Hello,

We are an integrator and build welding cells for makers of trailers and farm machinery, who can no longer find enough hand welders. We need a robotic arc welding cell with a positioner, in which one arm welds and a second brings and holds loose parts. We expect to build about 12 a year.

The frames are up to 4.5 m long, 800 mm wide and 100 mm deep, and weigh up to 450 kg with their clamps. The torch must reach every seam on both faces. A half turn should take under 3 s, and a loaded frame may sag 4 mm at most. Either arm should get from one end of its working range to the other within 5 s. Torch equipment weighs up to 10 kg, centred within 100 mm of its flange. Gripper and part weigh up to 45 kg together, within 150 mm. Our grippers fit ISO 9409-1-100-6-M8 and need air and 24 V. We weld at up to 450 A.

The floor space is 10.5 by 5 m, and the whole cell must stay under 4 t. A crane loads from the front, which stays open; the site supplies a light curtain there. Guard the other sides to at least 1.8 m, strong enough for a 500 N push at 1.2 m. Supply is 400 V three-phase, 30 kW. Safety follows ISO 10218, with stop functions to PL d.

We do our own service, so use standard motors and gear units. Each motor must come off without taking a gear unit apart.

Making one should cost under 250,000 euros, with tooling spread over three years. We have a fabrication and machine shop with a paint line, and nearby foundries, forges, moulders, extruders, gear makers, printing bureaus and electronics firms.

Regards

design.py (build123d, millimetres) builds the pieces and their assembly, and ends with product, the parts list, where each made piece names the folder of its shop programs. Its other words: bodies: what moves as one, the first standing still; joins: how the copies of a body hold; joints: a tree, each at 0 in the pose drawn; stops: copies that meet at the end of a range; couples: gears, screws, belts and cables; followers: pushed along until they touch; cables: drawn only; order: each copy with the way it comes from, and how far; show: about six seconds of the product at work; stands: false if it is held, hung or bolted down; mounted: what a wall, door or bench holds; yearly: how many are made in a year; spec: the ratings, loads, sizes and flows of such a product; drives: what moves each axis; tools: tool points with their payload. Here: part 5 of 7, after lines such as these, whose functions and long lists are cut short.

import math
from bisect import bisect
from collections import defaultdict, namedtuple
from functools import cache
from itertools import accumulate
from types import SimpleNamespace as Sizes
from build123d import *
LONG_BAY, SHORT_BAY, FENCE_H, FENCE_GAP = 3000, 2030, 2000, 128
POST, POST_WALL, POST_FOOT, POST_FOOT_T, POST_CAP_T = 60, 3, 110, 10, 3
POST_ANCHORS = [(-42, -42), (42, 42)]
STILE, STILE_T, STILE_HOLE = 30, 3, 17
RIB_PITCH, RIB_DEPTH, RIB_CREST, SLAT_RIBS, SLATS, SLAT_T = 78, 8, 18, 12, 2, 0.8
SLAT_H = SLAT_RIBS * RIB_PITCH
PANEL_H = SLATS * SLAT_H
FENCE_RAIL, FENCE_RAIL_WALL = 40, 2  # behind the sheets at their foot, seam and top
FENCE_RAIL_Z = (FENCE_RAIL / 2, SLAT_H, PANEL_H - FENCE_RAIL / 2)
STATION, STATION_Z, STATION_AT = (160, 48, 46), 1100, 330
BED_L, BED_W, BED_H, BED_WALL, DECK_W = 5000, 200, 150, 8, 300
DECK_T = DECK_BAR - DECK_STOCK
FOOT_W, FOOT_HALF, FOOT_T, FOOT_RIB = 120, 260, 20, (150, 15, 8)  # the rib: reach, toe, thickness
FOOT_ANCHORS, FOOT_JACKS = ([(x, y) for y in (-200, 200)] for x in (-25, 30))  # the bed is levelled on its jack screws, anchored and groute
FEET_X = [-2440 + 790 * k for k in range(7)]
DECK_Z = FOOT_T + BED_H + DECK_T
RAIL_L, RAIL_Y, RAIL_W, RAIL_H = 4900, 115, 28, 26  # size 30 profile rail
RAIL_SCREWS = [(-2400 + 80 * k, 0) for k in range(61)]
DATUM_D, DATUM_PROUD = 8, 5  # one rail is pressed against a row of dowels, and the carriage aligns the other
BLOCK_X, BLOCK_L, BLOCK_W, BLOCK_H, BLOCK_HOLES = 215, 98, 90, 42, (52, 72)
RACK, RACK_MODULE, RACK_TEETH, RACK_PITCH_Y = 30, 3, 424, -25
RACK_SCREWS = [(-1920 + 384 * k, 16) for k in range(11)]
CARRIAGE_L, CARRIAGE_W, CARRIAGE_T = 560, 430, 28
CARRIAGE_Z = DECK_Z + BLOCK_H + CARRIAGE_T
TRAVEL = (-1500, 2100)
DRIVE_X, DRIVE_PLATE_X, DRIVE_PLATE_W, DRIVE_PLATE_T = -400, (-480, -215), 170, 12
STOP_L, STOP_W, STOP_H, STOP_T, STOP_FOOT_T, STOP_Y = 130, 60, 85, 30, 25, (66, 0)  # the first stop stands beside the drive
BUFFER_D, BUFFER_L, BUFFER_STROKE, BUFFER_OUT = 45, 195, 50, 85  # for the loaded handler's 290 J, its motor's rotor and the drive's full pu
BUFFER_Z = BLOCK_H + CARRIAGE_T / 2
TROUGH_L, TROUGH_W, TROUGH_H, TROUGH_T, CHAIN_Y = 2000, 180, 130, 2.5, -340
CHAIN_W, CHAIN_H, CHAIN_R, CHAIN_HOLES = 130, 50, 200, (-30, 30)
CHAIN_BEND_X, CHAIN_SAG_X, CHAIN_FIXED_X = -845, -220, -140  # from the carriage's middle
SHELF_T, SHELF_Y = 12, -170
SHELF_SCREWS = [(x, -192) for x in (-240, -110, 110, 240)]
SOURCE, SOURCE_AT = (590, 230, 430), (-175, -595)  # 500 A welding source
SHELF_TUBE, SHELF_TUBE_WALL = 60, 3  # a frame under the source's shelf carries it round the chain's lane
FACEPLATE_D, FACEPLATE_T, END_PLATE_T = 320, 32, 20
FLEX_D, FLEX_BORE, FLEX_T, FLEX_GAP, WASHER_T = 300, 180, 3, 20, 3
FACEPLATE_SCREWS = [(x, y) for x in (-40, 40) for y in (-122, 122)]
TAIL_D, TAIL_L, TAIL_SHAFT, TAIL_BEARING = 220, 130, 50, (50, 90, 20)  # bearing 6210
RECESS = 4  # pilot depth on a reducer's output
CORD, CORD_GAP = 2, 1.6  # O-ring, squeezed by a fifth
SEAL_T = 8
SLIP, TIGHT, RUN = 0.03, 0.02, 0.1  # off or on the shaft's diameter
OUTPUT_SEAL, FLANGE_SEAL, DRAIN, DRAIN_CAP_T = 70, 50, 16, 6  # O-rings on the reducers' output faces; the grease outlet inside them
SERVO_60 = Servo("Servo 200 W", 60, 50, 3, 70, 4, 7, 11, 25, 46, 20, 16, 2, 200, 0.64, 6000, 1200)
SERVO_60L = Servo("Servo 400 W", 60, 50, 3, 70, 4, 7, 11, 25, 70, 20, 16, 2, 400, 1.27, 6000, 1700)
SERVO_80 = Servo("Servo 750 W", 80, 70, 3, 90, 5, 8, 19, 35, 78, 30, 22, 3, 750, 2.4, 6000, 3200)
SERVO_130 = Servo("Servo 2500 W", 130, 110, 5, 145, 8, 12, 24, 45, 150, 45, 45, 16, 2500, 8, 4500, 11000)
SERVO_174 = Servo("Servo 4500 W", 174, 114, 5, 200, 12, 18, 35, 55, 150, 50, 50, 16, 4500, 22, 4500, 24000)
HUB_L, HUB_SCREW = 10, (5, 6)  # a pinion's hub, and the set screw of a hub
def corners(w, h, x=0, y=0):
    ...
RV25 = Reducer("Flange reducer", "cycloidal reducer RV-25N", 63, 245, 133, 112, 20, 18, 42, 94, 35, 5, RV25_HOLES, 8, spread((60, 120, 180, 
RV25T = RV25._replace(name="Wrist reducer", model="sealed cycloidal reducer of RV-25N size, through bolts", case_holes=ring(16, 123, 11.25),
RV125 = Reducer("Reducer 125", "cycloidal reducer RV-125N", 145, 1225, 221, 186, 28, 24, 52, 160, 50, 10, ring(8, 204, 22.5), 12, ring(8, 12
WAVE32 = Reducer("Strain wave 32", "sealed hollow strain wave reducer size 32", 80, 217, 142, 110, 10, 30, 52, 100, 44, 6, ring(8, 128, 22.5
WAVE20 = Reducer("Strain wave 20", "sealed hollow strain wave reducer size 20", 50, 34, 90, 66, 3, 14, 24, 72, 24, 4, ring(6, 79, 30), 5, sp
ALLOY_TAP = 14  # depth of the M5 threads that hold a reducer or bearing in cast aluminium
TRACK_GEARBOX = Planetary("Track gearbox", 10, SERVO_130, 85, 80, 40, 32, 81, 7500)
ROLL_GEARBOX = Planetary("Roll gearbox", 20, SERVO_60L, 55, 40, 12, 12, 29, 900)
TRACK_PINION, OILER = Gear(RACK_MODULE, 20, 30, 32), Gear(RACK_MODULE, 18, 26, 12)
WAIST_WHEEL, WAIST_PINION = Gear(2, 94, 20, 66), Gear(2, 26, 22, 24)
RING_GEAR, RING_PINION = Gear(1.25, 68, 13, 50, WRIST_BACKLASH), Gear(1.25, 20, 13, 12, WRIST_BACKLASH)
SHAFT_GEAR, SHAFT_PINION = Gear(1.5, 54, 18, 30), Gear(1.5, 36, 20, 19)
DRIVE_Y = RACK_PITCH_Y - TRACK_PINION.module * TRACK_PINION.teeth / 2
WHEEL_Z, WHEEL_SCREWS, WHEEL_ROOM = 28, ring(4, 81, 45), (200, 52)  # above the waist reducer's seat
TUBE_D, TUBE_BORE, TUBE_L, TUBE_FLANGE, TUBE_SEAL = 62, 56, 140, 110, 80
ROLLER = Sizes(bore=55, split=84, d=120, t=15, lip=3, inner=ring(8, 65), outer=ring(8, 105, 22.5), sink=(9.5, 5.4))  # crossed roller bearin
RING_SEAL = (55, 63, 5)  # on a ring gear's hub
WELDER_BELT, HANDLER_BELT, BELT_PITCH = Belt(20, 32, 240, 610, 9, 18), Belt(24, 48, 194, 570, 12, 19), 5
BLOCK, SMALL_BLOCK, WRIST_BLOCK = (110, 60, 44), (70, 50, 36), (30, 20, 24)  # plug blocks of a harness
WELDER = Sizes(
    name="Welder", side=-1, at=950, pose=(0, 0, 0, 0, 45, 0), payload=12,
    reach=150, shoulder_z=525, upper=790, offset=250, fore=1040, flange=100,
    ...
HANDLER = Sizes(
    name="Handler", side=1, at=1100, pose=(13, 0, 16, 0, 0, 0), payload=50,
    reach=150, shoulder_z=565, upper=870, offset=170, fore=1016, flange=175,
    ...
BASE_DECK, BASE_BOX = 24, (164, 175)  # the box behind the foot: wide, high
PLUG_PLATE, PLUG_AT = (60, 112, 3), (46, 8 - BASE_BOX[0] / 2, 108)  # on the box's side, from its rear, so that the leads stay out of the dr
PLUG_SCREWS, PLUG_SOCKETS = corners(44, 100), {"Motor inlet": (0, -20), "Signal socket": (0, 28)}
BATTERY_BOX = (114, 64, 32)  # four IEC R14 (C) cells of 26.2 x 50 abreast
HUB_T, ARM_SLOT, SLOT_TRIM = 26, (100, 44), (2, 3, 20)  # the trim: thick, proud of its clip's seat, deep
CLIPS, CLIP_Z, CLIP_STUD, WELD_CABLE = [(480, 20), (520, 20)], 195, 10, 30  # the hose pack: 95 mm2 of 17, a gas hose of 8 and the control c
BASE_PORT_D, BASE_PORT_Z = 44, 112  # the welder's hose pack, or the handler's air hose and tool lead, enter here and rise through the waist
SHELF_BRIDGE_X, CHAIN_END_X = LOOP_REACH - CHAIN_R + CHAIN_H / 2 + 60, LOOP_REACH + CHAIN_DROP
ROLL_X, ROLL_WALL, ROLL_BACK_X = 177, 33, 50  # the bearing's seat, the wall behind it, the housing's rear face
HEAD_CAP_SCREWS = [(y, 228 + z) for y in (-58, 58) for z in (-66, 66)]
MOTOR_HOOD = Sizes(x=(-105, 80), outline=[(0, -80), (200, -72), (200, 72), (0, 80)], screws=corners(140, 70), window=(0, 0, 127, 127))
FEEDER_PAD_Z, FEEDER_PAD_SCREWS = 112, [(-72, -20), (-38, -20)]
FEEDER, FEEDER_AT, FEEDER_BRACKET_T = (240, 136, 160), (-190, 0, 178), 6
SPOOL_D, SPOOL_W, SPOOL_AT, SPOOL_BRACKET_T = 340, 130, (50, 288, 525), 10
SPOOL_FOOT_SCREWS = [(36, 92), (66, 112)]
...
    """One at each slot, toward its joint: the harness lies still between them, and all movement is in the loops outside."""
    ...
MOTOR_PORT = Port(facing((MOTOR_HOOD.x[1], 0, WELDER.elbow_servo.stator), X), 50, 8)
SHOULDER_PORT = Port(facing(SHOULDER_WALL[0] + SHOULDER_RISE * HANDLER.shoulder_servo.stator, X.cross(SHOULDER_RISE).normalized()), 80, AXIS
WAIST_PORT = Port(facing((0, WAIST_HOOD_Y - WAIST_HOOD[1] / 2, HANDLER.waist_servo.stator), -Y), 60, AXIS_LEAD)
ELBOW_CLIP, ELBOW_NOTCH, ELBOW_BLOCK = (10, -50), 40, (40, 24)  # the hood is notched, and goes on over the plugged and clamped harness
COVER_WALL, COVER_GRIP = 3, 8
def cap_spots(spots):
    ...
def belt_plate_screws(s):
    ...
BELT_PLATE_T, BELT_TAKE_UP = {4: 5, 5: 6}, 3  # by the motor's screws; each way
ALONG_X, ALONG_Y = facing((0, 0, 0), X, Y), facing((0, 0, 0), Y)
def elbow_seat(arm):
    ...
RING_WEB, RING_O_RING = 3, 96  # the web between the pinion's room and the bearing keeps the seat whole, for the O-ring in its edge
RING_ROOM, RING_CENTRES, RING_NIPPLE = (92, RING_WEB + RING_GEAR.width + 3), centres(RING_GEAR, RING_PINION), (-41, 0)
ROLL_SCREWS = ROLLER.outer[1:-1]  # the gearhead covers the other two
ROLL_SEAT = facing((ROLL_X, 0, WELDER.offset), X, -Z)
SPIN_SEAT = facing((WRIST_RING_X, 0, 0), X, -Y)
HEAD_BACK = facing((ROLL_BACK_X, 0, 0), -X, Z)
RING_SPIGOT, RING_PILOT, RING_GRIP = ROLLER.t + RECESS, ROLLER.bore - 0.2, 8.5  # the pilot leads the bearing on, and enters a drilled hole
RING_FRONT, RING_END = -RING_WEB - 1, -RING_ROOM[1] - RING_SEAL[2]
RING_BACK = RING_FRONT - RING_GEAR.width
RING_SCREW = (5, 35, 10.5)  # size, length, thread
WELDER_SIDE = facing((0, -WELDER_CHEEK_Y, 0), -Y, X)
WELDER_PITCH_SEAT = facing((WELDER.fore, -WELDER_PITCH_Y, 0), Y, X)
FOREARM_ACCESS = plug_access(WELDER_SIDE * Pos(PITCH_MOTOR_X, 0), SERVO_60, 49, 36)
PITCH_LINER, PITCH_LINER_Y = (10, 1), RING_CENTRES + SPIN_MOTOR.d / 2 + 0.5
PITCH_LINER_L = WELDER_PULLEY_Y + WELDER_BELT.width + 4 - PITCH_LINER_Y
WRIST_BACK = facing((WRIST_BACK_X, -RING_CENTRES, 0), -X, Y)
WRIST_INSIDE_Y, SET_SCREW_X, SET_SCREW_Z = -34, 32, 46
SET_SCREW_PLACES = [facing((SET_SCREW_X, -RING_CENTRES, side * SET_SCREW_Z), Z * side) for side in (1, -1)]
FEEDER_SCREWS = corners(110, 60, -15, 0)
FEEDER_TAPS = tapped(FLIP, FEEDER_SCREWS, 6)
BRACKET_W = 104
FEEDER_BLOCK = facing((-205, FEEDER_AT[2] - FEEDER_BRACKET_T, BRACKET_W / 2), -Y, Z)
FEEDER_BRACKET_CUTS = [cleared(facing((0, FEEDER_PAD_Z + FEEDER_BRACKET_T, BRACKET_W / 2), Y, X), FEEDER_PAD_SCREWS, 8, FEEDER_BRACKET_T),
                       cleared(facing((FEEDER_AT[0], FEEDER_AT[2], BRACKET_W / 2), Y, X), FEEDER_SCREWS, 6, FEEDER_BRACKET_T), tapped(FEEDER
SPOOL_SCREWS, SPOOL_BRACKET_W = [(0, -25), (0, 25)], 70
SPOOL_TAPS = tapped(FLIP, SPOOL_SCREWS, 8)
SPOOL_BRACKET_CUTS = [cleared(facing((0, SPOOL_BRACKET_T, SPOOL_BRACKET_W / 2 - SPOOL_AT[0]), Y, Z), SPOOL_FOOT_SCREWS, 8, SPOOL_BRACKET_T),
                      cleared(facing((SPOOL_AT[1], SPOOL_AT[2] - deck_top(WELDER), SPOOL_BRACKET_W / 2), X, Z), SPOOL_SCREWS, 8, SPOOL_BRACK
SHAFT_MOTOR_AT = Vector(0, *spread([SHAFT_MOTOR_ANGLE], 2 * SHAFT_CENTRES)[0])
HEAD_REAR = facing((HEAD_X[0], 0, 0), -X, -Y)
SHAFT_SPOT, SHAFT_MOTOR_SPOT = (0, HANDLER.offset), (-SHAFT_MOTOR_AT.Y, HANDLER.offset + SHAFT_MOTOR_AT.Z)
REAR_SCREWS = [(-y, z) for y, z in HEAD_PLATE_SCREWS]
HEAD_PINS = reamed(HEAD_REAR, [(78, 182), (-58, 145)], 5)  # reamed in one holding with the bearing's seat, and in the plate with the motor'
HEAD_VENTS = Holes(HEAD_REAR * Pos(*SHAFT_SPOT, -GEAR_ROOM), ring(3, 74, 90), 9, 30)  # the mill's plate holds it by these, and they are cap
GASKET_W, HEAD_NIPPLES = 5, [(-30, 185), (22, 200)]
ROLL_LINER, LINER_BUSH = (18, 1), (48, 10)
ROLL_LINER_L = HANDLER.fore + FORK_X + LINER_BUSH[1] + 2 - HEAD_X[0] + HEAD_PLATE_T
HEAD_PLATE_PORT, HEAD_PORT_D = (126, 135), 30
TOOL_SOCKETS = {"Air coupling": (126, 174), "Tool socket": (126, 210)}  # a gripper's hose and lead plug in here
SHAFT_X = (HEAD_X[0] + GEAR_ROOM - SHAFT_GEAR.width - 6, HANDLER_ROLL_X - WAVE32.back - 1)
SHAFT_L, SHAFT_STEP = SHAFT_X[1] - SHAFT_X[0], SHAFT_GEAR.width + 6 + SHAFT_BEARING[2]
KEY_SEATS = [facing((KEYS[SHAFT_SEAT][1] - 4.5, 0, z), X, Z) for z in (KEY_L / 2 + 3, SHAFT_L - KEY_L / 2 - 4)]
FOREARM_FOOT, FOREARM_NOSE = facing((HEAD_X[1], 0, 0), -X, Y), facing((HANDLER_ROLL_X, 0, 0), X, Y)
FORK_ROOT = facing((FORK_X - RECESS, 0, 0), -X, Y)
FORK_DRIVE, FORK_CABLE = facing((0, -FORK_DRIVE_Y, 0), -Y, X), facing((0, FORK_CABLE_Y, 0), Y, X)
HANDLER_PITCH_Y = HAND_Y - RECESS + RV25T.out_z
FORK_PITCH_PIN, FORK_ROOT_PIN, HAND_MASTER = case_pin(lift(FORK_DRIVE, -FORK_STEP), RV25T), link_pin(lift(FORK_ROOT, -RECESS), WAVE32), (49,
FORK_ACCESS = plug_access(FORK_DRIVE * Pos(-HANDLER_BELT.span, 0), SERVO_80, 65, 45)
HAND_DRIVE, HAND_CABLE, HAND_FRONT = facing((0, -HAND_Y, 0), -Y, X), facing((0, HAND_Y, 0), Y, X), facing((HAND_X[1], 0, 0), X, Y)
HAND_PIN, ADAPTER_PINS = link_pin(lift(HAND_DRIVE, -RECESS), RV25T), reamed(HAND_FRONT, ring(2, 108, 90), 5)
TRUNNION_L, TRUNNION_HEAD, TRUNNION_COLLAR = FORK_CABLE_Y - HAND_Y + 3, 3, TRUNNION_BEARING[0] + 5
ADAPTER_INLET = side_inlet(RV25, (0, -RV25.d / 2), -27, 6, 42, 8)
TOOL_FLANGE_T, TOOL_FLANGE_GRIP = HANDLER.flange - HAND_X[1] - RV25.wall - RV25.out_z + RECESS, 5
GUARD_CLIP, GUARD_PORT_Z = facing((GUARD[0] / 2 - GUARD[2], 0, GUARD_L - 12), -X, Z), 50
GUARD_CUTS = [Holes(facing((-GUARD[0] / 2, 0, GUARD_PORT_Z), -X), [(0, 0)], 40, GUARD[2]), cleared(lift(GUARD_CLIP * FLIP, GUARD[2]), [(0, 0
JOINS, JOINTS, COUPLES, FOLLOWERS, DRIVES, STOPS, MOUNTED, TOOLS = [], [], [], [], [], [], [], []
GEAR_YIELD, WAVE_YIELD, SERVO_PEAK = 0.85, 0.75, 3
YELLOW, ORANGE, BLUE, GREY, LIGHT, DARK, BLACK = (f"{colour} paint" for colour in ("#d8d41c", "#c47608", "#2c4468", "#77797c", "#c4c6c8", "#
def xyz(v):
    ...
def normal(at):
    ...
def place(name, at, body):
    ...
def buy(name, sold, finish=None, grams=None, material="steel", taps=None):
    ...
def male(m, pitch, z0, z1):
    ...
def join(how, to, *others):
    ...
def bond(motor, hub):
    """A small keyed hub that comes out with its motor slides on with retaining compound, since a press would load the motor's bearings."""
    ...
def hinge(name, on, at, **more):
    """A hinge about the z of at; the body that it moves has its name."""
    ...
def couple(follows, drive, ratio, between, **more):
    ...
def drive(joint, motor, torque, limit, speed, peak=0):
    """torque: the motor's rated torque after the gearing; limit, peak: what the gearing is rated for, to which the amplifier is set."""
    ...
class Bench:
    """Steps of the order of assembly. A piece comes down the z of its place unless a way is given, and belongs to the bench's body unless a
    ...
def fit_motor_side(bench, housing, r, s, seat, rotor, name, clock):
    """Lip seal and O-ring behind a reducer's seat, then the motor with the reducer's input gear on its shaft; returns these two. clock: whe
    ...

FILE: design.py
def fit_cycloidal(bench, housing, r, s, seat, joint, out_at, out_body, speed, case_screws=True, clock=0):
    """A reducer on one face of a housing and its motor on the other; the joint turns about the seat's z or against it."""
    rotor = hinge(f"{joint} rotor", bench.body, seat)
    bench.o_ring(r.pilot, lift(seat, -r.back - CORD_GAP / 2))
    bench.diamond_pin(housing, seat, case_pin(Pos(), r))
    _, carrier = bench.reducer(r, seat, out_at, out_body, travel=r.wall + 5)
    bench.diamond_pin(carrier, out_at, carrier_pin(r), out_body)
    if case_screws:
        bench.screws(lift(seat, r.flange), r.case_holes, r.case_m, r.flange)
    motor, gear = fit_motor_side(bench, housing, r, s, seat, rotor, joint, clock)
    if nipple_spot(r, s):
        bench.nipple(drive_back(seat, r) * Pos(*nipple_spot(r, s)[0]))
    couple(rotor, joint, r.ratio * sense(joint, seat) * (1 if out_body == joint else -1), [gear, carrier], unit=True)
    drive(joint, motor, s.torque * r.ratio * GEAR_YIELD, r.torque, speed)


def sense(joint, at):
    return round(Vector(next(j["axis"] for j in JOINTS if j["name"] == joint)).dot(normal(at)))


def fit_planetary(bench, g, at, pinion, gear, turn, name):
    """Gearhead with its pinion, and its motor; returns the pinion's body, the pinion and the motor."""
    out, rotor, aside, motor_at = hinge(f"{name} pinion", bench.body, at), hinge(f"{name} rotor", bench.body, at), Bench(bench.body), lift(at, -g.length) * MOTOR_CLOCK

    def fit_motor(on):
        motor = on.servo(g.servo, motor_at, rotor)
        on.servo_screws(g.servo, motor_at)
        on.hub_screw(at * MOTOR_CLOCK * lift(coupling_tap(g).at, HUB_SCREW[1] - coupling_tap(g).depth - SLIP / 2), rotor, g.servo.side / 2)
        return motor

    _, output, coupling = aside.gearbox(g, at, out, turn, rotor)
    wheel_at = lift(at, g.reach - gear.width) * Rot(0, 0, turn)
    wheel = aside.put(pinion, wheel_at, travel=gear.width + HUB_L + 5, body=out)
    if g is TRACK_GEARBOX:
        aside.hub_screw(wheel_at * hub_tap(gear).at, out)
    else:  # the elbow hides the hub's screw, so motor and gearhead go in and come out as one
        join("glue", output, wheel)
        motor = fit_motor(aside)
    bench.take(f"{name} gearhead", aside, -normal(at), g.reach + 10)
    bench.screws(lift(at * FLIP, g.servo.flange), gearbox_holes(g), g.servo.screw, g.servo.flange)
    if g is TRACK_GEARBOX:
        motor = fit_motor(bench)
    couple(rotor, out, g.ratio, [coupling, output], unit=True)
    return out, wheel, motor


CELL = Bench("floor")


STATIONS = {"Stop station": "button box IP65 with a two-channel emergency stop, 24 V", "Start station": "button box IP65 with a two-channel emergency stop, reset and cycle start, 24 V",
            "Check-out station": "button box IP65 with a two-channel emergency stop and a check-out button, 24 V"}

def raise_fence():
    """Returns the places of the three stations."""
    half, stations = 1.5 * LONG_BAY, []
    posts = [("End post", -half, -SHORT_BAY, 90), ("Line post", -half, 0, 90), ("Corner post", -half, SHORT_BAY, -90), ("Line post", -LONG_BAY / 2, SHORT_BAY, 0),
             ("Line post", LONG_BAY / 2, SHORT_BAY, 0), ("Corner post", half, SHORT_BAY, 180), ("Line post", half, 0, 90), ("End post", half, -SHORT_BAY, 90)]
    for k, (name, x, y, turn) in enumerate(posts):
        at, aside = Pos(x, y) * Rot(0, 0, turn), Bench("floor")
        sole, tube = aside.put("Post foot", at), aside.put(name, lift(at, POST_FOOT_T))
        join("weld", sole, tube)
        aside.rivet_nuts(tube, lift(at, POST_FOOT_T), post_cuts(name))
        join("press", tube, aside.put(buy("Post cap", "ribbed tube plug 60 x 60", "black plastic", 25, "HDPE"), lift(at, POST_FOOT_T + POST_L)))
        CELL.take(f"post {k + 1}", aside, Z, 50)
        CELL.anchors(at, POST_ANCHORS, 10, POST_FOOT_T)
        if name == "End post":
            stations.append(lift(at, POST_FOOT_T) * POST_STATION.at)
        MOUNTED.append(sole)
    for k, (a, b) in enumerate(zip(posts, posts[1:])):
        a, b = (b, a) if k < 2 else (a, b)  # the left side has its rails inside, the others outside
        span = Vector(b[1:3]) - Vector(a[1:3])
        bay, aside = Plane(a[1:3], x_dir=span, z_dir=Z).location, Bench("floor")
        ends = [bay * Pos(POST / 2, -STILE_HOLE, FENCE_GAP), bay * Pos(span.length - POST / 2, -STILE_HOLE, FENCE_GAP + PANEL_H) * Rot(0, 180, 0)]
        places = [bay * facing(((span.length - slat_length(span.length)) / 2, -STILE_HOLE - SLAT_T / 2, FENCE_GAP + n * SLAT_H), X, Z) for n in range(SLATS)]
        stiles, front = aside.each("Stile", ends), span.normalized().cross(Z)
        length, size = slat_length(span.length), "Long" if span.length > SHORT_BAY else "Short"
        rails_at = [bay * facing((POST / 2 + STILE, FENCE_RAIL / 2 - STILE_HOLE, FENCE_GAP + z), X, Y) for z in FENCE_RAIL_Z]
        rails = [aside.put("Station rail" if n == k == 1 else f"{size} fence rail", at, -front, 50) for n, at in enumerate(rails_at)]
        sheet = buy(f"{size} fence sheet", f"profiled steel sheet with dressed edges, {RIB_DEPTH} mm ribs, {SLAT_T} x {SLAT_H} x {length:.0f}", ORANGE, 6.4 * length)
        slats = aside.each(sheet, places, front)
        for stile in stiles:
            join("weld", stile, *slats, *rails)
        for n, slat_copy in enumerate(slats):
            join("weld", slat_copy, *rails[n:n + 2])
        if k == 1:
            aside.rivet_nuts(rails[1], rails_at[1], STATION_CUTS)
            stations.append(rails_at[1] * STATION_CUTS[0].at)
        CELL.take(f"panel {k + 1}", aside, front, 80)
        for end in ends:
            CELL.screws(end * STILE_CUTS[0].at, STILE_CUTS[0].spots, 6, STILE_T, 13)
    for (name, sold), at in zip(STATIONS.items(), stations):
        CELL.unit(buy(name, sold, "#2c2e32 plastic", 350, "PC"), at, STATION)
    return stations


def chain_end(bench, name, m, at, run, run_at, grams):
    """One end bracket of an energy chain, with its run of links."""
    sold = f"energy chain with end brackets, 114 x 42 inside, 3 m long, bend radius {CHAIN_R}, reverse bend radius {CHAIN_BACK_R}, crossbars that open"
    bench.step([place(buy(name, sold, "black plastic", 110, "PA6"), at, bench.body), place(buy(run, sold, "black plastic", grams, "PA6"), run_at, bench.body)], Z, TROUGH_H)
    bench.screws(lift(at, BRACKET_FOOT), [(0, y) for y in CHAIN_HOLES], m, BRACKET_FOOT, SHELF_T, travel=TROUGH_H)


def lay_track(arm, track):
    """Bed, rails, rack and carriage; returns the carriage's place and bench."""
    name, bed, on_deck, at = arm.name.lower(), Bench("floor"), lift(track, DECK_Z), track * Pos(arm.at, 0, CARRIAGE_Z)
    slide = f"{name} track"
    JOINTS.append({"name": slide, "type": "slide", "on": "floor", "moves": slide, "at": xyz(at.position), "axis": xyz(Plane(track).x_dir), "range": [end - arm.at for end in TRAVEL]})
    tube = bed.put("Bed tube", lift(track, FOOT_T + BED_H / 2))
    feet = bed.each("End foot", [track * Pos(x, 0) for x in (FEET_X[0], FEET_X[-1])], -Z) + bed.each("Trough foot", [track * Pos(x, 0) for x in FEET_X[1:-1]], -Z)
    deck = bed.put("Bed deck", on_deck)
    join("weld", tube, deck, *feet)
    for x, end_foot in zip((FEET_X[0], FEET_X[-1]), feet):
        for side in (-1, 1):
            rib = bed.put("Foot rib", track * facing((x - side * FOOT_RIB[2] / 2, side * BED_W / 2, FOOT_T), X * side, Y * side), Plane(track).y_dir * side, 170)
            join("weld", rib, end_foot, tube)
    bed.jacks(track, [(x + u, y) for x in FEET_X for u, y in FOOT_JACKS])
    CELL.take(f"{name} bed", bed, Z, 50)
    CELL.anchors(track, [(x + u, y) for x in FEET_X for u, y in FOOT_ANCHORS], 16, FOOT_T)
    MOUNTED.extend(feet)

    guide = "linear guide size 30, rail 4900 long with flange blocks"
    CELL.dowels(deck, on_deck, DATUM_HOLES, proud=DATUM_PROUD)
    CELL.each(buy("Rail", guide, "steel", 21900), [on_deck * Pos(0, y) for y in (-RAIL_Y, RAIL_Y)])
    CELL.screws(lift(on_deck, RAIL_H - 11), [(x, y) for x, _ in RAIL_SCREWS for y in (-RAIL_Y, RAIL_Y)], 8, RAIL_H - 11)
    rack = CELL.put("Rack", on_deck * Pos(0, RACK_PITCH_Y))
    CELL.screws(lift(on_deck, RACK), [(x, RACK_PITCH_Y + y) for x, y in RACK_SCREWS], 8, RACK)
    for x in (-BLOCK_X, BLOCK_X):
        CELL.each(buy("Guide block", guide, "steel", 1100, taps=threads(BLOCK_TAPS)), [on_deck * Pos(arm.at + x, y) for y in (-RAIL_Y, RAIL_Y)], Plane(track).x_dir, RAIL_L / 2 - arm.at - x + BLOCK_L, slide)
    for x in DOG_X:
        dog = on_deck * Pos(x, SWITCH_AT[1])
        CELL.put("Limit dog", dog)
        CELL.screws(lift(dog, DOG_GRIP), DOG_SCREWS, 6, DOG_GRIP)
    buffers = []
    for x, y, nose, way in zip(STOP_X, STOP_Y, BUFFER_X, (X, -X)):
        stop, buffer = on_deck * Pos(x, y) * Rot(0, 0, 180), on_deck * facing((nose, y, BUFFER_Z), way)
        CELL.put("Stop block", stop)
        CELL.screws(lift(stop, STOP_GRIP), STOP_SCREWS, 12, STOP_GRIP, DECK_T - 1)
        sold = f"hydraulic safety shock absorber M{BUFFER_D}x1.5, {BUFFER_STROKE} stroke, 1360 J"
        buffers.append(CELL.put(buy("Buffer", sold, "blackened steel", 1400, taps=male(BUFFER_D, 1.5, BUFFER_BODY, -BUFFER_L)), buffer, travel=BUFFER_L - BUFFER_OUT + 5))
        for seat in (lift(buffer, -BUFFER_OUT), lift(buffer, -BUFFER_OUT - STOP_T) * FLIP):
            CELL.ring_nut(BUFFER_D, 1.5, seat, BUFFER_OUT + 5)
    for piece, x in (("Plain trough", -TROUGH_L), ("Feed trough", 0)):
        length = track * facing((x, CHAIN_Y, FOOT_T), X, Y)
        CELL.rivet_nuts(CELL.put(piece, length, Z), length, trough_cuts(x), TROUGH_H)
    in_trough = lift(track, FOOT_T + TROUGH_T)
    CELL.screws(in_trough, [(x, TROUGH_Y) for x in FEET_X[1:-1]], 6, TROUGH_T)
    CELL.unit(buy("Junction box", "junction box with terminals and glands, IP65", "grey paint", 900), in_trough * Pos(JUNCTION_X, CHAIN_Y), JUNCTION)
    CELL.earth_lug(in_trough * Pos(*TROUGH_EARTH), 12, [Z * TROUGH_H])
    chain_end(CELL, "Fixed chain bracket", 5, in_trough * Pos(arm.at + CHAIN_FIXED_X, CHAIN_Y), "Energy chain run", track * Pos(arm.at, CHAIN_Y), 1200)

    aside, shelf_at = Bench(slide), lift(at, -CARRIAGE_T - SHELF_T)
    shelf_plate = aside.put("Source shelf" if arm is WELDER else "Chain shelf", shelf_at)
    if arm is WELDER:
        under = lift(shelf_at, -SHELF_TUBE / 2)
        beams = aside.each("Shelf beam", [under * Pos(-CARRIAGE_L / 2, y) * ALONG_X for y in SHELF_BEAMS_Y], -Z, 70)
        tie = aside.put("Shelf tie", under * Pos(SHELF_NECK_X - SHELF_TUBE / 2, SHELF_BEAMS_Y[1] + SHELF_TUBE / 2) * ALONG_Y, -Z, 70)
        join("weld", shelf_plate, *beams, tie)
        join("weld", tie, *beams)
        source, sold = shelf_at * Pos(*SOURCE_AT, SHELF_T), "MIG welding power source 400 V, 500 A, 22 kW"
        aside.step([place(buy("Source case", sold, "#e06a10 paint", 30000, taps=threads(SOURCE_TAPS)), source, slide), place(buy("Source frame", sold, "black plastic", 6000, "ABS"), source, slide)], Z, 40)
        aside.screws(lift(source * FLIP, SHELF_T), SOURCE_SCREWS, 10, SHELF_T)
    plate = aside.put(f"{arm.name} carriage", at)
    aside.pin_pair(plate, at, carriage_pins(arm))
    aside.screws(shelf_at * FLIP, mirrored(SHELF_SCREWS), 10, SHELF_T)
    CELL.take(f"{name} carriage", aside, Z, 80)
    car = Bench(slide)
    car.steps = CELL.steps
    car.screws(lift(at, BLOCK_GRIP - CARRIAGE_T), BLOCK_SCREWS, 10, BLOCK_GRIP, 16)

    aside, top = Bench(slide), lift(at, DRIVE_PLATE_T)
    aside.put("Drive plate", at)
    tooth, radius = RACK_MODULE * math.pi, lambda gear: gear.module * gear.teeth / 2
    mesh = lambda x, gear: math.degrees((tooth / 2 - arm.at - x) % tooth / radius(gear)) - 90
    felt_at, sold = at * Pos(*OILER_AT, OILER_Z) * FLIP, f"felt lubricating pinion, module {OILER.module}, {OILER.teeth} teeth, on an M12 stud with grease nipple"
    felt_body = hinge(f"{slide} oiler", slide, felt_at)
    _, felt = aside.step([place(buy("Rack oiler", sold, "zinc steel", 110, taps=male(12, PITCH[12], 0, DRIVE_PLATE_T)), at * Pos(*OILER_AT), slide),
                          place(buy("Oiler wheel", sold, "grey felt", 20, "felt"), felt_at * Rot(0, 0, mesh(OILER_AT[0], OILER)), felt_body)], -Z, 40)
    couple(felt_body, slide, -math.degrees(1 / radius(OILER)), [felt, rack])
    aside.put(buy("Limit switch", "safety-rated inductive limit switch M12x1, 4 mm, 24 V, two outputs", "nickel", 40, taps=male(12, 1, 0, SWITCH_L)), at * Pos(*SWITCH_AT, SWITCH_Z), travel=55)
    for seat in (top * Pos(*SWITCH_AT), at * Pos(*SWITCH_AT) * FLIP):
        aside.ring_nut(12, 1, seat, 45, "Switch nut")
    pitch_r = radius(TRACK_PINION)
    out, pinion, motor = fit_planetary(aside, TRACK_GEARBOX, top * Pos(DRIVE_X, DRIVE_Y) * FLIP, "Track pinion", TRACK_PINION, mesh(DRIVE_X, TRACK_PINION), slide)
    car.take(f"{name} track drive", aside, Z, 90)
    car.screws(top, DRIVE_SCREWS, 10, DRIVE_PLATE_T)
    couple(out, slide, -math.degrees(1 / pitch_r), [pinion, rack])
    push = SERVO_130.torque * TRACK_GEARBOX.ratio * 0.95 / pitch_r * 1000
    drive(slide, motor, push, push, 900)
    STOPS.extend({"joint": slide, "at": end - arm.at, "between": [plate, buffer]} for end, buffer in zip(TRAVEL, buffers))

    chain_end(car, "Moving chain bracket", 6, shelf_at * Pos(CHAIN_END_X, CHAIN_Y, SHELF_T), "Energy chain loop", track * Pos(arm.at, CHAIN_Y), 3000)
    car.earth_lug(shelf_at * Pos(*SHELF_EARTH, SHELF_T), SHELF_T)
    return at, car


def axis_of(arm, k, on, at):
    return hinge(f"{arm.name.lower()} J{k + 1}", on, at, range=[end - arm.pose[k] for end in arm.ranges[k]])


def frames(arm, carriage_at):
    q, f = arm.pose, Sizes(base=carriage_at * Rot(0, 0, 90))
    f.turret = f.base * Rot(0, 0, q[0])
    f.upper = f.turret * Pos(arm.reach, 0, arm.shoulder_z) * Rot(0, q[1], 0)
    f.elbow = f.upper * Pos(0, 0, arm.upper) * Rot(0, q[2], 0)
    f.roll = f.elbow * Pos(0, 0, arm.offset)
    f.forearm = f.roll * Rot(q[3], 0, 0)
    f.wrist = f.forearm * Pos(arm.fore, 0, 0) * Rot(0, q[4], 0)
    f.flange = f.wrist * Rot(q[5], 0, 0)
    f.casting = f.upper * facing((0, 0, 0), Y * arm.side, Z)
    return f


BLOCK_SOLD = "modular harness plug block with keyed, locking sockets and cable clamps, IP67"
BLOCK_NAME = buy("Plug block", f"{BLOCK_SOLD}, eight ways", "black plastic", 350, "PA6")
BATTERY_NAME = buy("Battery box", "battery box 6 V with four C cells, for the encoders", "black plastic", 380, "ABS")


def build_turret(arm, f, j1, j2):
    name, r, bench, seat = arm.name.lower(), arm.waist, Bench(j1), f.turret * waist_seat(arm)
    turret = bench.put(f"{arm.name} turret", f.turret)
    bench.lip_seal(TUBE_D, TUBE_SEAL, lift(seat, -WHEEL_ROOM[1] - SEAL_T - 1), turret)
    bench.o_ring(r.pilot, lift(seat, -r.back - CORD_GAP / 2))
    bench.diamond_pin(turret, seat, case_pin(Pos(), r))
    aside, wheel_at = Bench(j1), lift(seat * FLIP, WHEEL_Z)
    centre, rotor = hinge(f"{j1} centre gear", j1, wheel_at), hinge(f"{j1} rotor", j1, f.turret * waist_pad(arm))
    _, carrier, centre_gear = aside.reducer(r, seat, f.base * Pos(0, 0, arm.deck_z) * FLIP, f"{name} track", "centre gear", seat, centre, threads(CENTRE_GEAR_TAPS))
    wheel = aside.put("Waist wheel", wheel_at, body=centre)
    aside.screws(lift(wheel_at, WAIST_WHEEL.width - 7), WHEEL_SCREWS, 6, WAIST_WHEEL.width - 7 - RECESS, body=centre)
    bench.take(f"{name} waist reducer", aside, -Z, 70)
    bench.screws(lift(seat, r.flange), r.case_holes, r.case_m, r.flange)

    aside, pad, s = Bench(j1), f.turret * waist_pad(arm), arm.waist_servo
    motor_at, mesh = pad * Rot(0, 0, -90) * FLIP, -arm.waist_motor - 90 - 180 / WAIST_PINION.teeth
    bench.o_ring(s.pilot, lift(pad, -s.nose - CORD_GAP / 2))
    motor = aside.servo(s, motor_at, rotor, mesh)
    pinion_at = lift(motor_at, s.reach - WAIST_PINION.width) * Rot(0, 0, mesh)
    pinion = aside.put("Waist pinion", pinion_at, body=rotor)
    aside.hub_screw(pinion_at * hub_tap(WAIST_PINION).at, rotor)
    bench.take(f"{name} waist motor", aside, Z, 60)
    bench.servo_screws(s, motor_at, DECK_TAP - 2)
    step = WAIST_WHEEL.teeth / WAIST_PINION.teeth
    couple(centre, j1, -r.ratio, [centre_gear, carrier], unit=True)
    couple(rotor, centre, -step, [pinion, wheel])
    drive(j1, motor, s.torque * step * r.ratio * GEAR_YIELD, r.torque, arm.speeds[0])

    fit_cycloidal(bench, turret, arm.shoulder, arm.shoulder_servo, f.turret * shoulder_seat(arm), j2, lift(f.casting, arm.shoulder_y), j2, arm.speeds[1], clock=arm.shoulder_clock)
    bench.unit(BLOCK_NAME, f.turret * block_pad(arm), BLOCK, bite=9)
    top = lift(f.turret, deck_top(arm))
    for spot in arm.nipples:  # one comes out to vent while the other is filled
        bench.nipple(top * Pos(*spot))
    if arm is HANDLER:
        back, foot_at, aside = f.turret * drive_back(shoulder_seat(arm), arm.shoulder) * Rot(0, 0, 180), top * Pos(*GUARD_AT), Bench(j1)
        shell = bench.put("Shoulder hood", back, travel=300)
        bench.screws(lift(back, HOOD_FLOOR), SHOULDER_HOOD.screws, 5, HOOD_FLOOR)
        bench.port_grommet(shell, back, SHOULDER_PORT)
        shell = bench.put("Waist hood", pad, travel=260)
        bench.screws(lift(pad, HOOD_FLOOR), hood_ears(), 5, HOOD_FLOOR)
        bench.port_grommet(shell, pad, WAIST_PORT)
        duct_at = lift(foot_at, GUARD_FOOT[2]) * Rot(-GUARD_LEAN, 0, 0)
        sole, duct = aside.put("Guard foot", foot_at), aside.put("Guard", duct_at, Z)
        join("weld", sole, duct)
        aside.grommet(duct, duct_at * GUARD_CUTS[0].at, GUARD_CUTS[0].d, GUARD[2])
        aside.clips(arm.harness, [duct_at * GUARD_CLIP], then=[normal(duct_at) * 40])
        aside.put(buy("Nut M6", "ISO4032 M6"), duct_at * GUARD_CUTS[1].at, travel=15)
        bench.take("guard", aside, Z, 30)
        bench.screws(lift(foot_at, GUARD_FOOT[2]), GUARD_SCREWS, 8, GUARD_FOOT[2])
    return bench


def build_base(arm, f, bench, turret):
    r, top, face = arm.waist, lift(f.base, base_top(arm)), f.base * plug_face(arm)
    base = bench.put(f"{arm.name} base", f.base)
    bench.grommet(base, f.base * base_port(arm), BASE_PORT_D, 8)
    bench.diamond_pin(base, top, link_pin(Pos(), r))
    bench.put("Cable tube", lift(top, -RECESS))
    bench.o_ring(TUBE_FLANGE, lift(top, -CORD_GAP / 2))
    bench.take(f"{arm.name.lower()} turret", turret, Z, TUBE_L + 10)
    bench.screws(lift(top * FLIP, BASE_DECK), r.out_holes, r.out_m, BASE_DECK)
    aside = Bench(bench.body)
    aside.put("Plug plate", face)
    for name, spot in PLUG_SOCKETS.items():
        aside.socket(name, face * Pos(*spot, PLUG_PLATE[2]), PLUG_PLATE[2])
    bench.take(f"{arm.name.lower()} plugs", aside, normal(face), 30)
    bench.screws(lift(face, PLUG_PLATE[2]), PLUG_SCREWS, 5, PLUG_PLATE[2])
    bench.unit(BATTERY_NAME, f.base * battery_pad(arm), BATTERY_BOX, bite=9, then=[Plane(f.base).x_dir * -200])


def fit_belt_drive(bench, name, s, plate, belt, side, wheel_body, shaft, reach):
    """The motor on its plate, both pulleys and the belt, on the face side; the large pulley lies at its origin."""
    at, aside, t = side * Pos(-belt.span, 0), Bench(bench.body), BELT_PLATE_T[s.screw]
    rotor = hinge(f"{name} rotor", bench.body, at)
    aside.put(plate, at)
    motor = aside.servo(s, at * Rot(0, 0, -90), rotor, 90)
    aside.servo_screws(s, at, t + 2)
    pulleys = [buy(f"Pulley {teeth} x {belt.width}", f"timing pulley HTD 5M, {teeth} teeth, keyed", "aluminium", teeth ** 2 / 12, "aluminium") for teeth in (belt.small, belt.large)]
    small = aside.put(pulleys[0], lift(at, reach), body=rotor)
    bench.take(f"{name} motor", aside, normal(at), s.stator + s.brake + s.cap + 10)
    bench.screws(lift(at, t), belt_plate_screws(s), 4, t)
    large = bench.put(pulleys[1], lift(side, reach), body=wheel_body)
    band = place(buy(f"Belt {belt.width}", f"timing belt HTD {belt.length}-5M, {belt.width} wide", "black rubber", 2.5 * belt.width, "rubber"), lift(side, reach + 1.5), bench.body)
    bench.steps.append({"put": [band], "in_place": "wound"})  # with the motor's plate slid in, the belt goes round the small pulley and then sideways onto the large one
    bond(motor, small)
    join("glue", shaft, large)
    couple(rotor, wheel_body, None, [small, large], belt=band)
    return motor


def hollow_stage(bench, seat, inner_body, outer_body):
    """A crossed roller bearing and the ring gear behind it go on what they turn, from behind. The waisted screws pass the inner ring's threads, and clamp it."""
    sold, (m, length, thread) = "crossed roller bearing RU85, sealed", RING_SCREW
    rings = [place(buy("Roller inner ring", sold, "steel", 380, taps=threads(ROLLER_TAPS)), seat, inner_body), place(buy("Roller outer ring", sold, "steel", 620), seat, outer_body)]
    bench.step(rings, -normal(seat), 20)
    gear = bench.put("Ring gear", seat, -normal(seat), body=inner_body)
    join("press", gear, bench.put(buy("Cable sleeve", "plastic sleeve bush 47 x 50 x 43", "black plastic", 11, "PA6"), seat, -normal(seat), 45, inner_body))
    screw = buy("Ring screw", f"captive socket screw DIN 7964 M{m}x{length}, class 12.9", "blackened steel", 5, taps=male(m, PITCH[m], thread - length, -length))
    bench.each(screw, [lift(seat * FLIP, RING_GRIP) * Pos(*p) for p in ROLLER.inner], travel=length + 2, body=inner_body)
    return gear


def shut_ring_room(bench, housing, seat, wall):
    bench.lip_seal(*RING_SEAL[:2], lift(seat, RING_END), housing, RING_SEAL[2])
    bench.nipple(lift(seat * FLIP, wall) * Pos(*RING_NIPPLE))
    bench.o_ring(RING_O_RING, lift(seat, -CORD_GAP / 2))


def build_welder_wrist(f, j5, j6):
    bench, stage, seat = Bench(j5), Bench(j6), f.wrist * SPIN_SEAT
    wrist = bench.put("Welder wrist", f.wrist)
    flange = stage.put("Torch flange", lift(seat, ROLLER.t))
    gear = hollow_stage(stage, seat, j6, j5)
    shut_ring_room(bench, wrist, seat, WRIST_RING_WALL)
    at, aside, mesh = seat * Pos(RING_CENTRES, 0, -SPIN_MOTOR.face), Bench(j5), Rot(0, 0, 180 / RING_PINION.teeth)
    out, sold = hinge(f"{j6} pinion", j5, at), f"servo gearmotor 150 W, {SPIN_MOTOR.ratio}:1, {SPIN_MOTOR.torque} N m, with 24 V brake, absolute encoder and two locating holes"
    motor = aside.step([place(buy("Gearmotor case", sold, "black paint", 635), at, j5), place(buy("Gearmotor shaft", sold, "steel", 65), at * mesh, out)], Z, 0)
    pinion = aside.put("Ring pinion", lift(at, SPIN_MOTOR.face + RING_BACK) * mesh, body=out)
    bench.take("welder J6 motor", aside, -normal(at), 160)
    for spot in SET_SCREW_PLACES:
        bench.put(buy("Set screw", "ISO4026 M5x16"), f.wrist * lift(spot, 16 + SPIN_MOTOR.d / 2 - SPIN_MOTOR.dimple - SET_SCREW_Z), travel=30)
    bench.put("Wrist cap", f.wrist * WRIST_BACK)
    bench.screws(f.wrist * lift(WRIST_BACK, 3), WRIST_CAP_SCREWS, 4, 3)
    bench.take("welder flange", stage, normal(seat), 30)
    bench.screws(lift(seat, ROLLER.t - ROLLER.sink[1]), ROLLER.outer, 5, ROLLER.t - ROLLER.sink[1], ALLOY_TAP - 2)  # once the mesh is set
    step = RING_GEAR.teeth / RING_PINION.teeth
    bond(motor, pinion)
    couple(out, j6, -step, [pinion, gear])
    drive(j6, motor, SPIN_MOTOR.torque * step * 0.97, 30, WELDER.speeds[5])
    TOOLS.append({"on": flange, "at": xyz((f.flange * Pos(WELDER.flange, 0, 0)).position), "payload_kg": WELDER.payload})
    return bench, wrist

def build_welder_elbow(f, j2, j3, j4, j5, j6):
    arm, r, fore, seat = WELDER, WAVE20, Bench(j4), f.forearm * WELDER_PITCH_SEAT
    wrist_bench, wrist = build_welder_wrist(f, j5, j6)
    shaft_body = hinge(f"{j5} input", j4, seat * FLIP)
    forearm = fore.put("Welder forearm", f.forearm)
    fore.grommet(forearm, f.forearm * WELDER_SIDE * Pos(WELDER_WIRE_X - 8, 0), 24, 8)
    fore.diamond_pin(forearm, seat, case_pin(Pos(), r))
    _, carrier, shaft = fore.reducer(r, seat, f.wrist * Pos(-arm.fore, 0, 0) * WELDER_PITCH_SEAT, j5, "input", seat, shaft_body, travel=30)
    fore.screws(lift(seat * FLIP, WELDER_CHEEK_Y - WELDER_PITCH_Y), r.case_holes, r.case_m, WELDER_CHEEK_Y - WELDER_PITCH_Y)
    fore.diamond_pin(carrier, f.wrist * Pos(-arm.fore, 0, 0) * WELDER_PITCH_SEAT, carrier_pin(r), j5)
    fore.take("welder wrist", wrist_bench, normal(seat), 40)
    fore.screws(f.wrist * facing((0, WRIST_INSIDE_Y, 0), Y, X), r.out_holes, r.out_m, WRIST_INSIDE_Y + WELDER_PITCH_Y - r.out_z, body=j5)
    join("glue", wrist, fore.put("Pitch liner", f.wrist * facing((0, -PITCH_LINER_Y, 0), -Y), travel=PITCH_LINER_L + 5, body=j5))
    side = f.forearm * WELDER_SIDE
    motor = fit_belt_drive(fore, j5, SERVO_60, "Small belt plate", WELDER_BELT, side * Pos(arm.fore, 0), shaft_body, shaft, WELDER_PULLEY_Y - WELDER_CHEEK_Y)
    fore.access_cap(forearm, f.forearm, FOREARM_ACCESS)
    fore.unit(buy("Wrist plug block", "keyed plug and socket for a motor, brake and encoder lead, crimp contacts", "black plastic", 20, "PA6"), side * Pos(WRIST_BLOCK_X, 0), WRIST_BLOCK, 4, 8)
    fore.put("Welder belt cover", side)
    fore.screws(lift(side, COVER_GRIP), WELDER_COVER_SCREWS, 4, COVER_GRIP)
    couple(shaft_body, j5, r.ratio, [shaft, carrier], unit=True)
    drive(j5, motor, SERVO_60.torque * WELDER_BELT.large / WELDER_BELT.small * r.ratio * WAVE_YIELD, r.torque, arm.speeds[4], r.peak)

    bench, seat = Bench(j3), f.elbow * ROLL_SEAT
    fore.put("Nut ring", lift(seat, ROLLER.t), -normal(seat), 20, j3)
    gear = hollow_stage(fore, seat, j4, j3)
    elbow = bench.put("Welder elbow", f.elbow)
    shut_ring_room(bench, elbow, seat, ROLL_WALL)
    out, pinion, motor = fit_planetary(bench, ROLL_GEARBOX, seat * Pos(RING_CENTRES, 0, -ROLL_WALL), "Ring pinion", RING_PINION, 180 / RING_PINION.teeth, j4)
    bench.take("welder forearm", fore, normal(seat), 30)
    bench.screws(lift(seat * FLIP, ROLL_WALL), ROLL_SCREWS, 5, ROLL_WALL + ROLLER.t, NUT_RING[1])  # once the mesh is set
    step = RING_GEAR.teeth / RING_PINION.teeth
    couple(out, j4, -step, [pinion, gear])
    drive(j4, motor, SERVO_60L.torque * ROLL_GEARBOX.ratio * step * GEAR_YIELD, 40, arm.speeds[3])
    bench.put("Head cap", f.elbow * HEAD_BACK, travel=80)
    bench.screws(f.elbow * lift(HEAD_BACK, COVER_GRIP), cap_spots(HEAD_CAP_SCREWS), 4, COVER_GRIP)
    fit_cycloidal(bench, elbow, arm.elbow, arm.elbow_servo, f.elbow * elbow_seat(arm), j3, f.casting * Pos(arm.upper, 0, arm.elbow_y), j2, arm.speeds[2])
    back = f.elbow * drive_back(elbow_seat(arm), arm.elbow)
    shell = bench.put("Motor hood", back, travel=170)
    bench.screws(lift(back, HOOD_FLOOR), MOTOR_HOOD.screws, 5, HOOD_FLOOR)
    bench.port_grommet(shell, back, MOTOR_PORT)

    at, feeder = f.elbow * Pos(0, BRACKET_W / 2, 0) * Plane.XZ.location, f.elbow * Pos(*FEEDER_AT)
    bench.put("Feeder bracket", at, -Plane(f.elbow).x_dir, 90)
    bench.screws(at * FEEDER_BRACKET_CUTS[0].at, FEEDER_PAD_SCREWS, 8, FEEDER_BRACKET_T)
    bench.put(buy("Feeder", "four-roll wire feeder 50 V 100 W with gas valve", "black plastic", 5500, "PA6", threads(FEEDER_TAPS)), feeder)
    bench.screws(lift(feeder * FLIP, FEEDER_BRACKET_T), FEEDER_SCREWS, 6, FEEDER_BRACKET_T)
    bench.unit(buy("Small plug block", f"{BLOCK_SOLD}, five ways", "black plastic", 180, "PA6"), at * FEEDER_BLOCK, SMALL_BLOCK, bite=FEEDER_BRACKET_T - 1)
    return bench


def dress_welder(f, bench, j1, j2, j6):
    at, sold = f.flange * facing((WELDER.flange, 0, 0), X, -Z), "robot MIG torch 500 A, 22 degree neck, with shock sensor"
    parts = (("Shock sensor", "black paint", 700), ("Torch body", "aluminium", 800), ("Torch collar", "black plastic", 200), ("Torch neck", "copper", 350))
    bench.step([place(buy(name, sold, finish, grams, "aluminium"), at, j6) for name, finish, grams in parts], normal(at), 30)
    bench.screws(lift(at, 8), TORCH_SCREWS, 4, 8, body=j6, spread_out=60)
    bench.clips(WELD_CABLE, [f.casting * Pos(*spot, CLIP_Z) for spot in CLIPS], j2)
    bench.clips(WELD_CABLE, [f.turret * TURRET_CLIP], j1)
    at = f.turret * facing((SPOOL_AT[0] - SPOOL_BRACKET_W / 2, 0, deck_top(WELDER)), X, Y)
    bench.put("Spool bracket", at, Plane(f.turret).y_dir, 150, j1)
    bench.screws(at * SPOOL_BRACKET_CUTS[0].at, SPOOL_FOOT_SCREWS, 8, SPOOL_BRACKET_T, DECK_TAP - 2, j1)
    spool = f.turret * facing(SPOOL_AT, Y, X)
    bench.put(buy("Spool case", "wire spool case with brake hub and a 15 kg spool of 1.2 mm wire", "black plastic", 17000, "ABS", threads(SPOOL_TAPS)), spool, body=j1)
    bench.screws(lift(spool * FLIP, SPOOL_BRACKET_T), SPOOL_SCREWS, 8, SPOOL_BRACKET_T, body=j1)


def build_hand(f, j5, j6):
    r, bench, aside, seat = RV25, Bench(j5), Bench(j5), f.wrist * lift(HAND_FRONT, RV25.wall)
    hand = bench.put("Hand", f.wrist)
    bench.pin_pair(hand, f.wrist, ADAPTER_PINS)
    fit_cycloidal(aside, aside.put("Flange adapter", seat), r, SERVO_80, seat, j6, seat, j6, HANDLER.speeds[5], False)
    aside.nipple(seat * ADAPTER_INLET[1].at)
    bench.take("handler J6 drive", aside, normal(seat), 140)
    bench.screws(lift(seat, r.flange), r.case_holes, r.case_m, r.flange + r.wall, ALLOY_TAP - 2)
    at = lift(seat, r.out_z - RECESS)
    bench.o_ring(FLANGE_SEAL, lift(at, RECESS + CORD_GAP / 2), body=j6)
    flange = bench.put("Tool flange", at, body=j6)
    bench.drain_cap(flange, lift(at, TOOL_FLANGE_T - 6), j6)
    bench.screws(lift(at, RECESS + TOOL_FLANGE_GRIP), r.out_holes, r.out_m, TOOL_FLANGE_GRIP, body=j6)
    TOOLS.append({"on": flange, "at": xyz(lift(at, TOOL_FLANGE_T).position), "payload_kg": HANDLER.payload})
    return bench, hand


def build_fork(f, j4, j5, j6):
    r, bench, at = RV25T, Bench(j4), f.forearm * Pos(HANDLER.fore, 0, 0)
    seat, side, other = facing((0, -HANDLER_PITCH_Y, 0), Y, X), at * FORK_DRIVE, at * FORK_CABLE
    shaft_body = hinge(f"{j5} input", j4, at * seat * FLIP)
    fork, (aside, hand) = bench.put("Fork", at), build_hand(f, j5, j6)
    bench.grommet(fork, other * Pos(HANDLER_WIRE_X, 0), 30, 8)
    for pin in (FORK_PITCH_PIN, FORK_ROOT_PIN):
        bench.diamond_pin(fork, at, pin)
    bench.put("Liner bush", at * lift(FORK_ROOT, -RECESS - LINER_BUSH[1]))
    bench.take("hand", aside, Plane(f.wrist).x_dir, 160)
    bench.diamond_pin(hand, f.wrist, HAND_PIN, j5)
    _, carrier, shaft = bench.reducer(r, at * seat, f.wrist * seat, j5, "input", at * seat, shaft_body, way=normal(side))
    bench.screws(at * seat * FLIP, r.case_holes, r.case_m, r.flange, ALLOY_TAP - 2)
    bench.screws(f.wrist * lift(seat * FLIP, r.back - r.out_m - 1), r.out_holes, r.out_m, r.out_z + r.back - r.out_m - 1, 12, j5)
    bench.bearing(6812, TRUNNION_BEARING, lift(other, -TRUNNION_BEARING[2]), j5, j4)
    bench.put("Trunnion", f.wrist * FORK_CABLE, body=j5)
    bench.screws(f.wrist * lift(FORK_CABLE, -4), TRUNNION_SCREWS, 4, TRUNNION_L - 4, body=j5)
    motor = fit_belt_drive(bench, j5, SERVO_80, "Large belt plate", HANDLER_BELT, side, shaft_body, shaft, HANDLER_PULLEY_Y - FORK_DRIVE_Y)
    bench.access_cap(fork, at, FORK_ACCESS)
    for name, face, spots in (("Handler belt cover", side, BELT_COVER_SCREWS), ("Cable cover", other, CABLE_COVER_SCREWS)):
        bench.put(name, face, travel=50)
        bench.screws(lift(face, COVER_GRIP), spots, 4, COVER_GRIP)
    couple(shaft_body, j5, -r.ratio, [shaft, carrier], unit=True)
    drive(j5, motor, SERVO_80.torque * HANDLER_BELT.large / HANDLER_BELT.small * r.ratio * GEAR_YIELD, r.torque, HANDLER.speeds[4])
    return bench


def build_handler_elbow(f, j2, j3, j4, j5, j6):
    arm, r, s, bench, forward = HANDLER, WAVE32, SERVO_80, Bench(j3), Plane(f.elbow).x_dir
    elbow = bench.put("Handler elbow", f.elbow)
    bench.cap("Vent plug", HEAD_VENTS.d, elbow, [f.elbow * HEAD_VENTS.at * Pos(*p) for p in HEAD_VENTS.spots])
    at = f.roll * Pos(SHAFT_X[0], 0, 0) * ALONG_X * Rot(0, 0, SHAFT_MOTOR_ANGLE)
    aside = Bench(hinge(f"{j4} shaft", j3, at))
    shaft = aside.put("Roll shaft", at)
    inner, outer = aside.bearing(6006, SHAFT_BEARING, lift(at, SHAFT_STEP) * FLIP, aside.body, j3)
    for spot in KEY_SEATS:
        join("press", shaft, aside.put(buy("Key", "parallel key DIN 6885-3, 8 x 4.5 x 18", "steel", 4), at * spot, travel=10))
    gear = aside.put("Shaft gear", at, -forward)
    join("glue", shaft, inner, gear)  # retaining compound on both rings and the gear holds the shaft both ways along its axis
    join("glue", elbow, outer)
    bench.take("roll shaft", aside, -forward, SHAFT_L + 20)
    bench.diamond_pin(bench.put("Handler forearm", f.roll, forward, SHAFT_X[1] - HEAD_X[1] + 20), f.roll, case_pin(FOREARM_NOSE, r))
    bench.screws(f.roll * lift(FOREARM_FOOT * FLIP, FOREARM_FLANGE[1]), FOREARM_SCREWS, 8, FOREARM_FLANGE[1], spread_out=120)
    seat, fork = f.roll * FOREARM_NOSE, build_fork(f, j4, j5, j6)
    bench.o_ring(r.pilot, lift(seat, -r.back - CORD_GAP / 2))
    fork.body = j3
    _, carrier, wave = fork.reducer(r, seat, f.forearm * FOREARM_NOSE, j4, "input", seat * Rot(0, 0, SHAFT_MOTOR_ANGLE), aside.body, way=-forward)
    fork.screws(f.forearm * lift(FOREARM_NOSE * FLIP, r.back - r.out_m - 1), r.out_holes, r.out_m, r.out_z + r.back - r.out_m - 1, body=j4)
    bench.take("fork", fork, forward, 50)
    bench.screws(lift(seat * FLIP, FOREARM_FLANGE[2]), r.case_holes, r.case_m, FOREARM_FLANGE[2], spread_out=120)
    couple(aside.body, j4, -r.ratio, [wave, carrier], unit=True)

    plate, top = f.elbow * HEAD_REAR, f.elbow * lift(HEAD_REAR, HEAD_PLATE_T)
    bench.put("Head gasket", lift(plate, -CORD_GAP))
    bench.pin_pair(elbow, f.elbow, HEAD_PINS)
    lid = Bench(j3)
    head_plate = lid.put("Head plate", plate)
    lid.grommet(head_plate, top * Pos(*HEAD_PLATE_PORT), HEAD_PORT_D, HEAD_PLATE_T)
    lid.clips(arm.harness, [top * Pos(*ELBOW_CLIP) * Rot(0, 0, 90)])
    for name, spot in TOOL_SOCKETS.items():
        lid.socket(name, plate * Pos(*spot) * FLIP, HEAD_PLATE_T)
    for spot in HEAD_NIPPLES:  # one comes out to vent while the other is filled
        lid.nipple(top * Pos(*spot))
    join("glue", head_plate, tube := lid.put("Roll liner", top * Pos(*SHAFT_SPOT) * FLIP, forward, 20))
    join("press", tube, lid.put(buy("V-ring", f"V-ring seal for a {ROLL_LINER[0]} shaft, FKM", "black rubber", 2, "rubber FKM"), plate * Pos(*SHAFT_SPOT) * FLIP, forward, ROLL_LINER_L))
    bench.take("head plate", lid, -forward, ROLL_LINER_L + 10)
    bench.screws(top, REAR_SCREWS, 8, HEAD_PLATE_T)
    at, mesh, motor_bench = f.roll * Pos(SHAFT_MOTOR_AT + X * (HEAD_X[0] - HEAD_PLATE_T)) * ALONG_X * Rot(0, 0, -90), SHAFT_MOTOR_ANGLE + 90 + 180 / SHAFT_PINION.teeth, Bench(j3)
    rotor, step = hinge(f"{j4} rotor", j3, at), SHAFT_GEAR.teeth / SHAFT_PINION.teeth
    motor = motor_bench.servo(s, at, rotor, mesh)
    pinion = motor_bench.put("Shaft pinion", lift(at, s.reach - SHAFT_PINION.width) * Rot(0, 0, mesh), body=rotor)
    bench.take("handler J4 motor", motor_bench, -forward, 45)
    bench.servo_screws(s, at, HEAD_PLATE_T)
    bond(motor, pinion)
    couple(rotor, aside.body, -step, [pinion, gear])
    drive(j4, motor, s.torque * step * r.ratio * WAVE_YIELD, r.torque, arm.speeds[3], r.peak)
    bench.unit(BLOCK_NAME, top * Pos(*ELBOW_BLOCK), BLOCK, bite=HEAD_PLATE_T)
    bench.put("Elbow hood", top, travel=140)
    bench.screws(lift(top, HOOD_FLOOR), ELBOW_HOOD.screws, 5, HOOD_FLOOR, HEAD_PLATE_T)
    fit_cycloidal(bench, elbow, arm.elbow, arm.elbow_servo, f.elbow * elbow_seat(arm), j3, f.casting * Pos(arm.upper, 0, arm.elbow_y), j2, arm.speeds[2], clock=90)
    return bench


def build_arm(arm, track):
    at, car = lay_track(arm, track)
    f, bench, axes = frames(arm, at), Bench(car.body), [car.body]
    for k, about in enumerate((f.turret, f.upper * ALONG_Y, f.elbow * ALONG_Y, f.forearm * ALONG_X, f.wrist * ALONG_Y, f.flange * ALONG_X)):
        axes.append(axis_of(arm, k, axes[-1], about))
    build_base(arm, f, bench, build_turret(arm, f, *axes[1:3]))
    outward, (shoulder, elbow) = normal(f.casting), hubs(arm)
    seal = lambda x, z, r, way: bench.o_ring(OUTPUT_SEAL, f.casting * Pos(x, 0, z + CORD_GAP / 2), way, axes[2])
    seal(*shoulder, outward)
    upper = bench.put(f"{arm.name} upper arm", f.casting, body=axes[2])
    trim = buy("Slot trim", "self-adhesive EPDM edge strip 23 x 2, cut to length", "black rubber", 14, "rubber EPDM")
    for at_slot, at_clip in zip(slot_places(arm), harness_clips(arm)):
        join("glue", upper, bench.put(trim, f.casting * at_slot, travel=25, body=axes[2]))
        bench.clips(arm.harness, [f.casting * at_clip], axes[2])

    def close_hub(x, z, r):
        bench.screws(f.casting * Pos(x, 0, z + HUB_T), r.out_holes, r.out_m, HUB_T, body=axes[2])
        bench.drain_cap(upper, f.casting * Pos(x, 0, z + HUB_T), axes[2])

    close_hub(*shoulder)
    seal(*elbow, -outward)
    bench.take(f"{arm.name.lower()} elbow", (build_welder_elbow if arm is WELDER else build_handler_elbow)(f, *axes[2:]), -outward, 40)
    close_hub(*elbow)
    if arm is WELDER:
        dress_welder(f, bench, *axes[1:3], axes[6])
    car.take(arm.name.lower(), bench, Z, 50)
    car.screws(lift(f.base, arm.foot_t - 2), corners(arm.bolts, arm.bolts), arm.bolt, arm.foot_t - 2, CARRIAGE_T - 1, spread_out=40)
    f.track, f.carriage, f.axes = track, at, axes
    return f


def fit_tail(bench, seat):
    """The spindle in two ball bearings, and behind them the insulated brush that takes the welding current off its end."""
    at = drive_back(seat, RV125)
    bench.put("Tail spindle", at, normal(seat), 230, "ladder")
    aside = Bench("floor")
    aside.put("Tail housing", at)
    aside.bearing(6210, TAIL_BEARING, lift(at, TAIL_SEATS[0]) * FLIP, "ladder", "floor")
    aside.put("Bearing spacer", at, travel=TAIL_L, body="ladder")
    aside.bearing(6210, TAIL_BEARING, lift(at, TAIL_SEATS[1]), "ladder", "floor", 50)
    bench.take("tail bearings", aside, normal(at), 120)
    bench.screws(lift(at, TAIL_GRIP - 20), servo_holes(SERVO_174), 12, TAIL_GRIP - 20)
    bench.put("Slip sleeve", at, body="ladder")
    bench.screws(lift(at, SPINDLE_END + SLIP_GRIP), [(0, 0)], 12, SLIP_GRIP, 20, "ladder")
    cap = lift(at, TAIL_L + TAIL_CAP_T)
    bench.put("Tail cap", lift(at, TAIL_L))
    bench.screws(cap, TAIL_CAP_SCREWS, 6, TAIL_CAP_T)
    bench.put(buy("Earth brush", "rotary welding earth 500 A, with sprung copper-graphite face brushes of 34 cm2", "brass", 1300, "brass"), cap)
    bench.screws(lift(cap, BRUSH_FLANGE), BRUSH_SCREWS, 5, BRUSH_FLANGE, TAIL_CAP_T)


def build_faceplate(at):
    """With its four bushes and spacers; at is its front."""
    bench, row = Bench("ladder"), lambda z: [at * Pos(*p, z) for p in FACEPLATE_SCREWS]
    faceplate = bench.put("Faceplate", lift(at, -FACEPLATE_T))
    bushes = bench.each("Insulating spacer", row(0))
    for bush, spacer in zip(bushes, bench.each("Ladder spacer", row(0), travel=45)):
        join("glue", bush, faceplate, spacer)
    join("glue", faceplate, *bench.each("Insulating washer", row(-FACEPLATE_T - WASHER_T), -normal(at)))
    return bench, faceplate
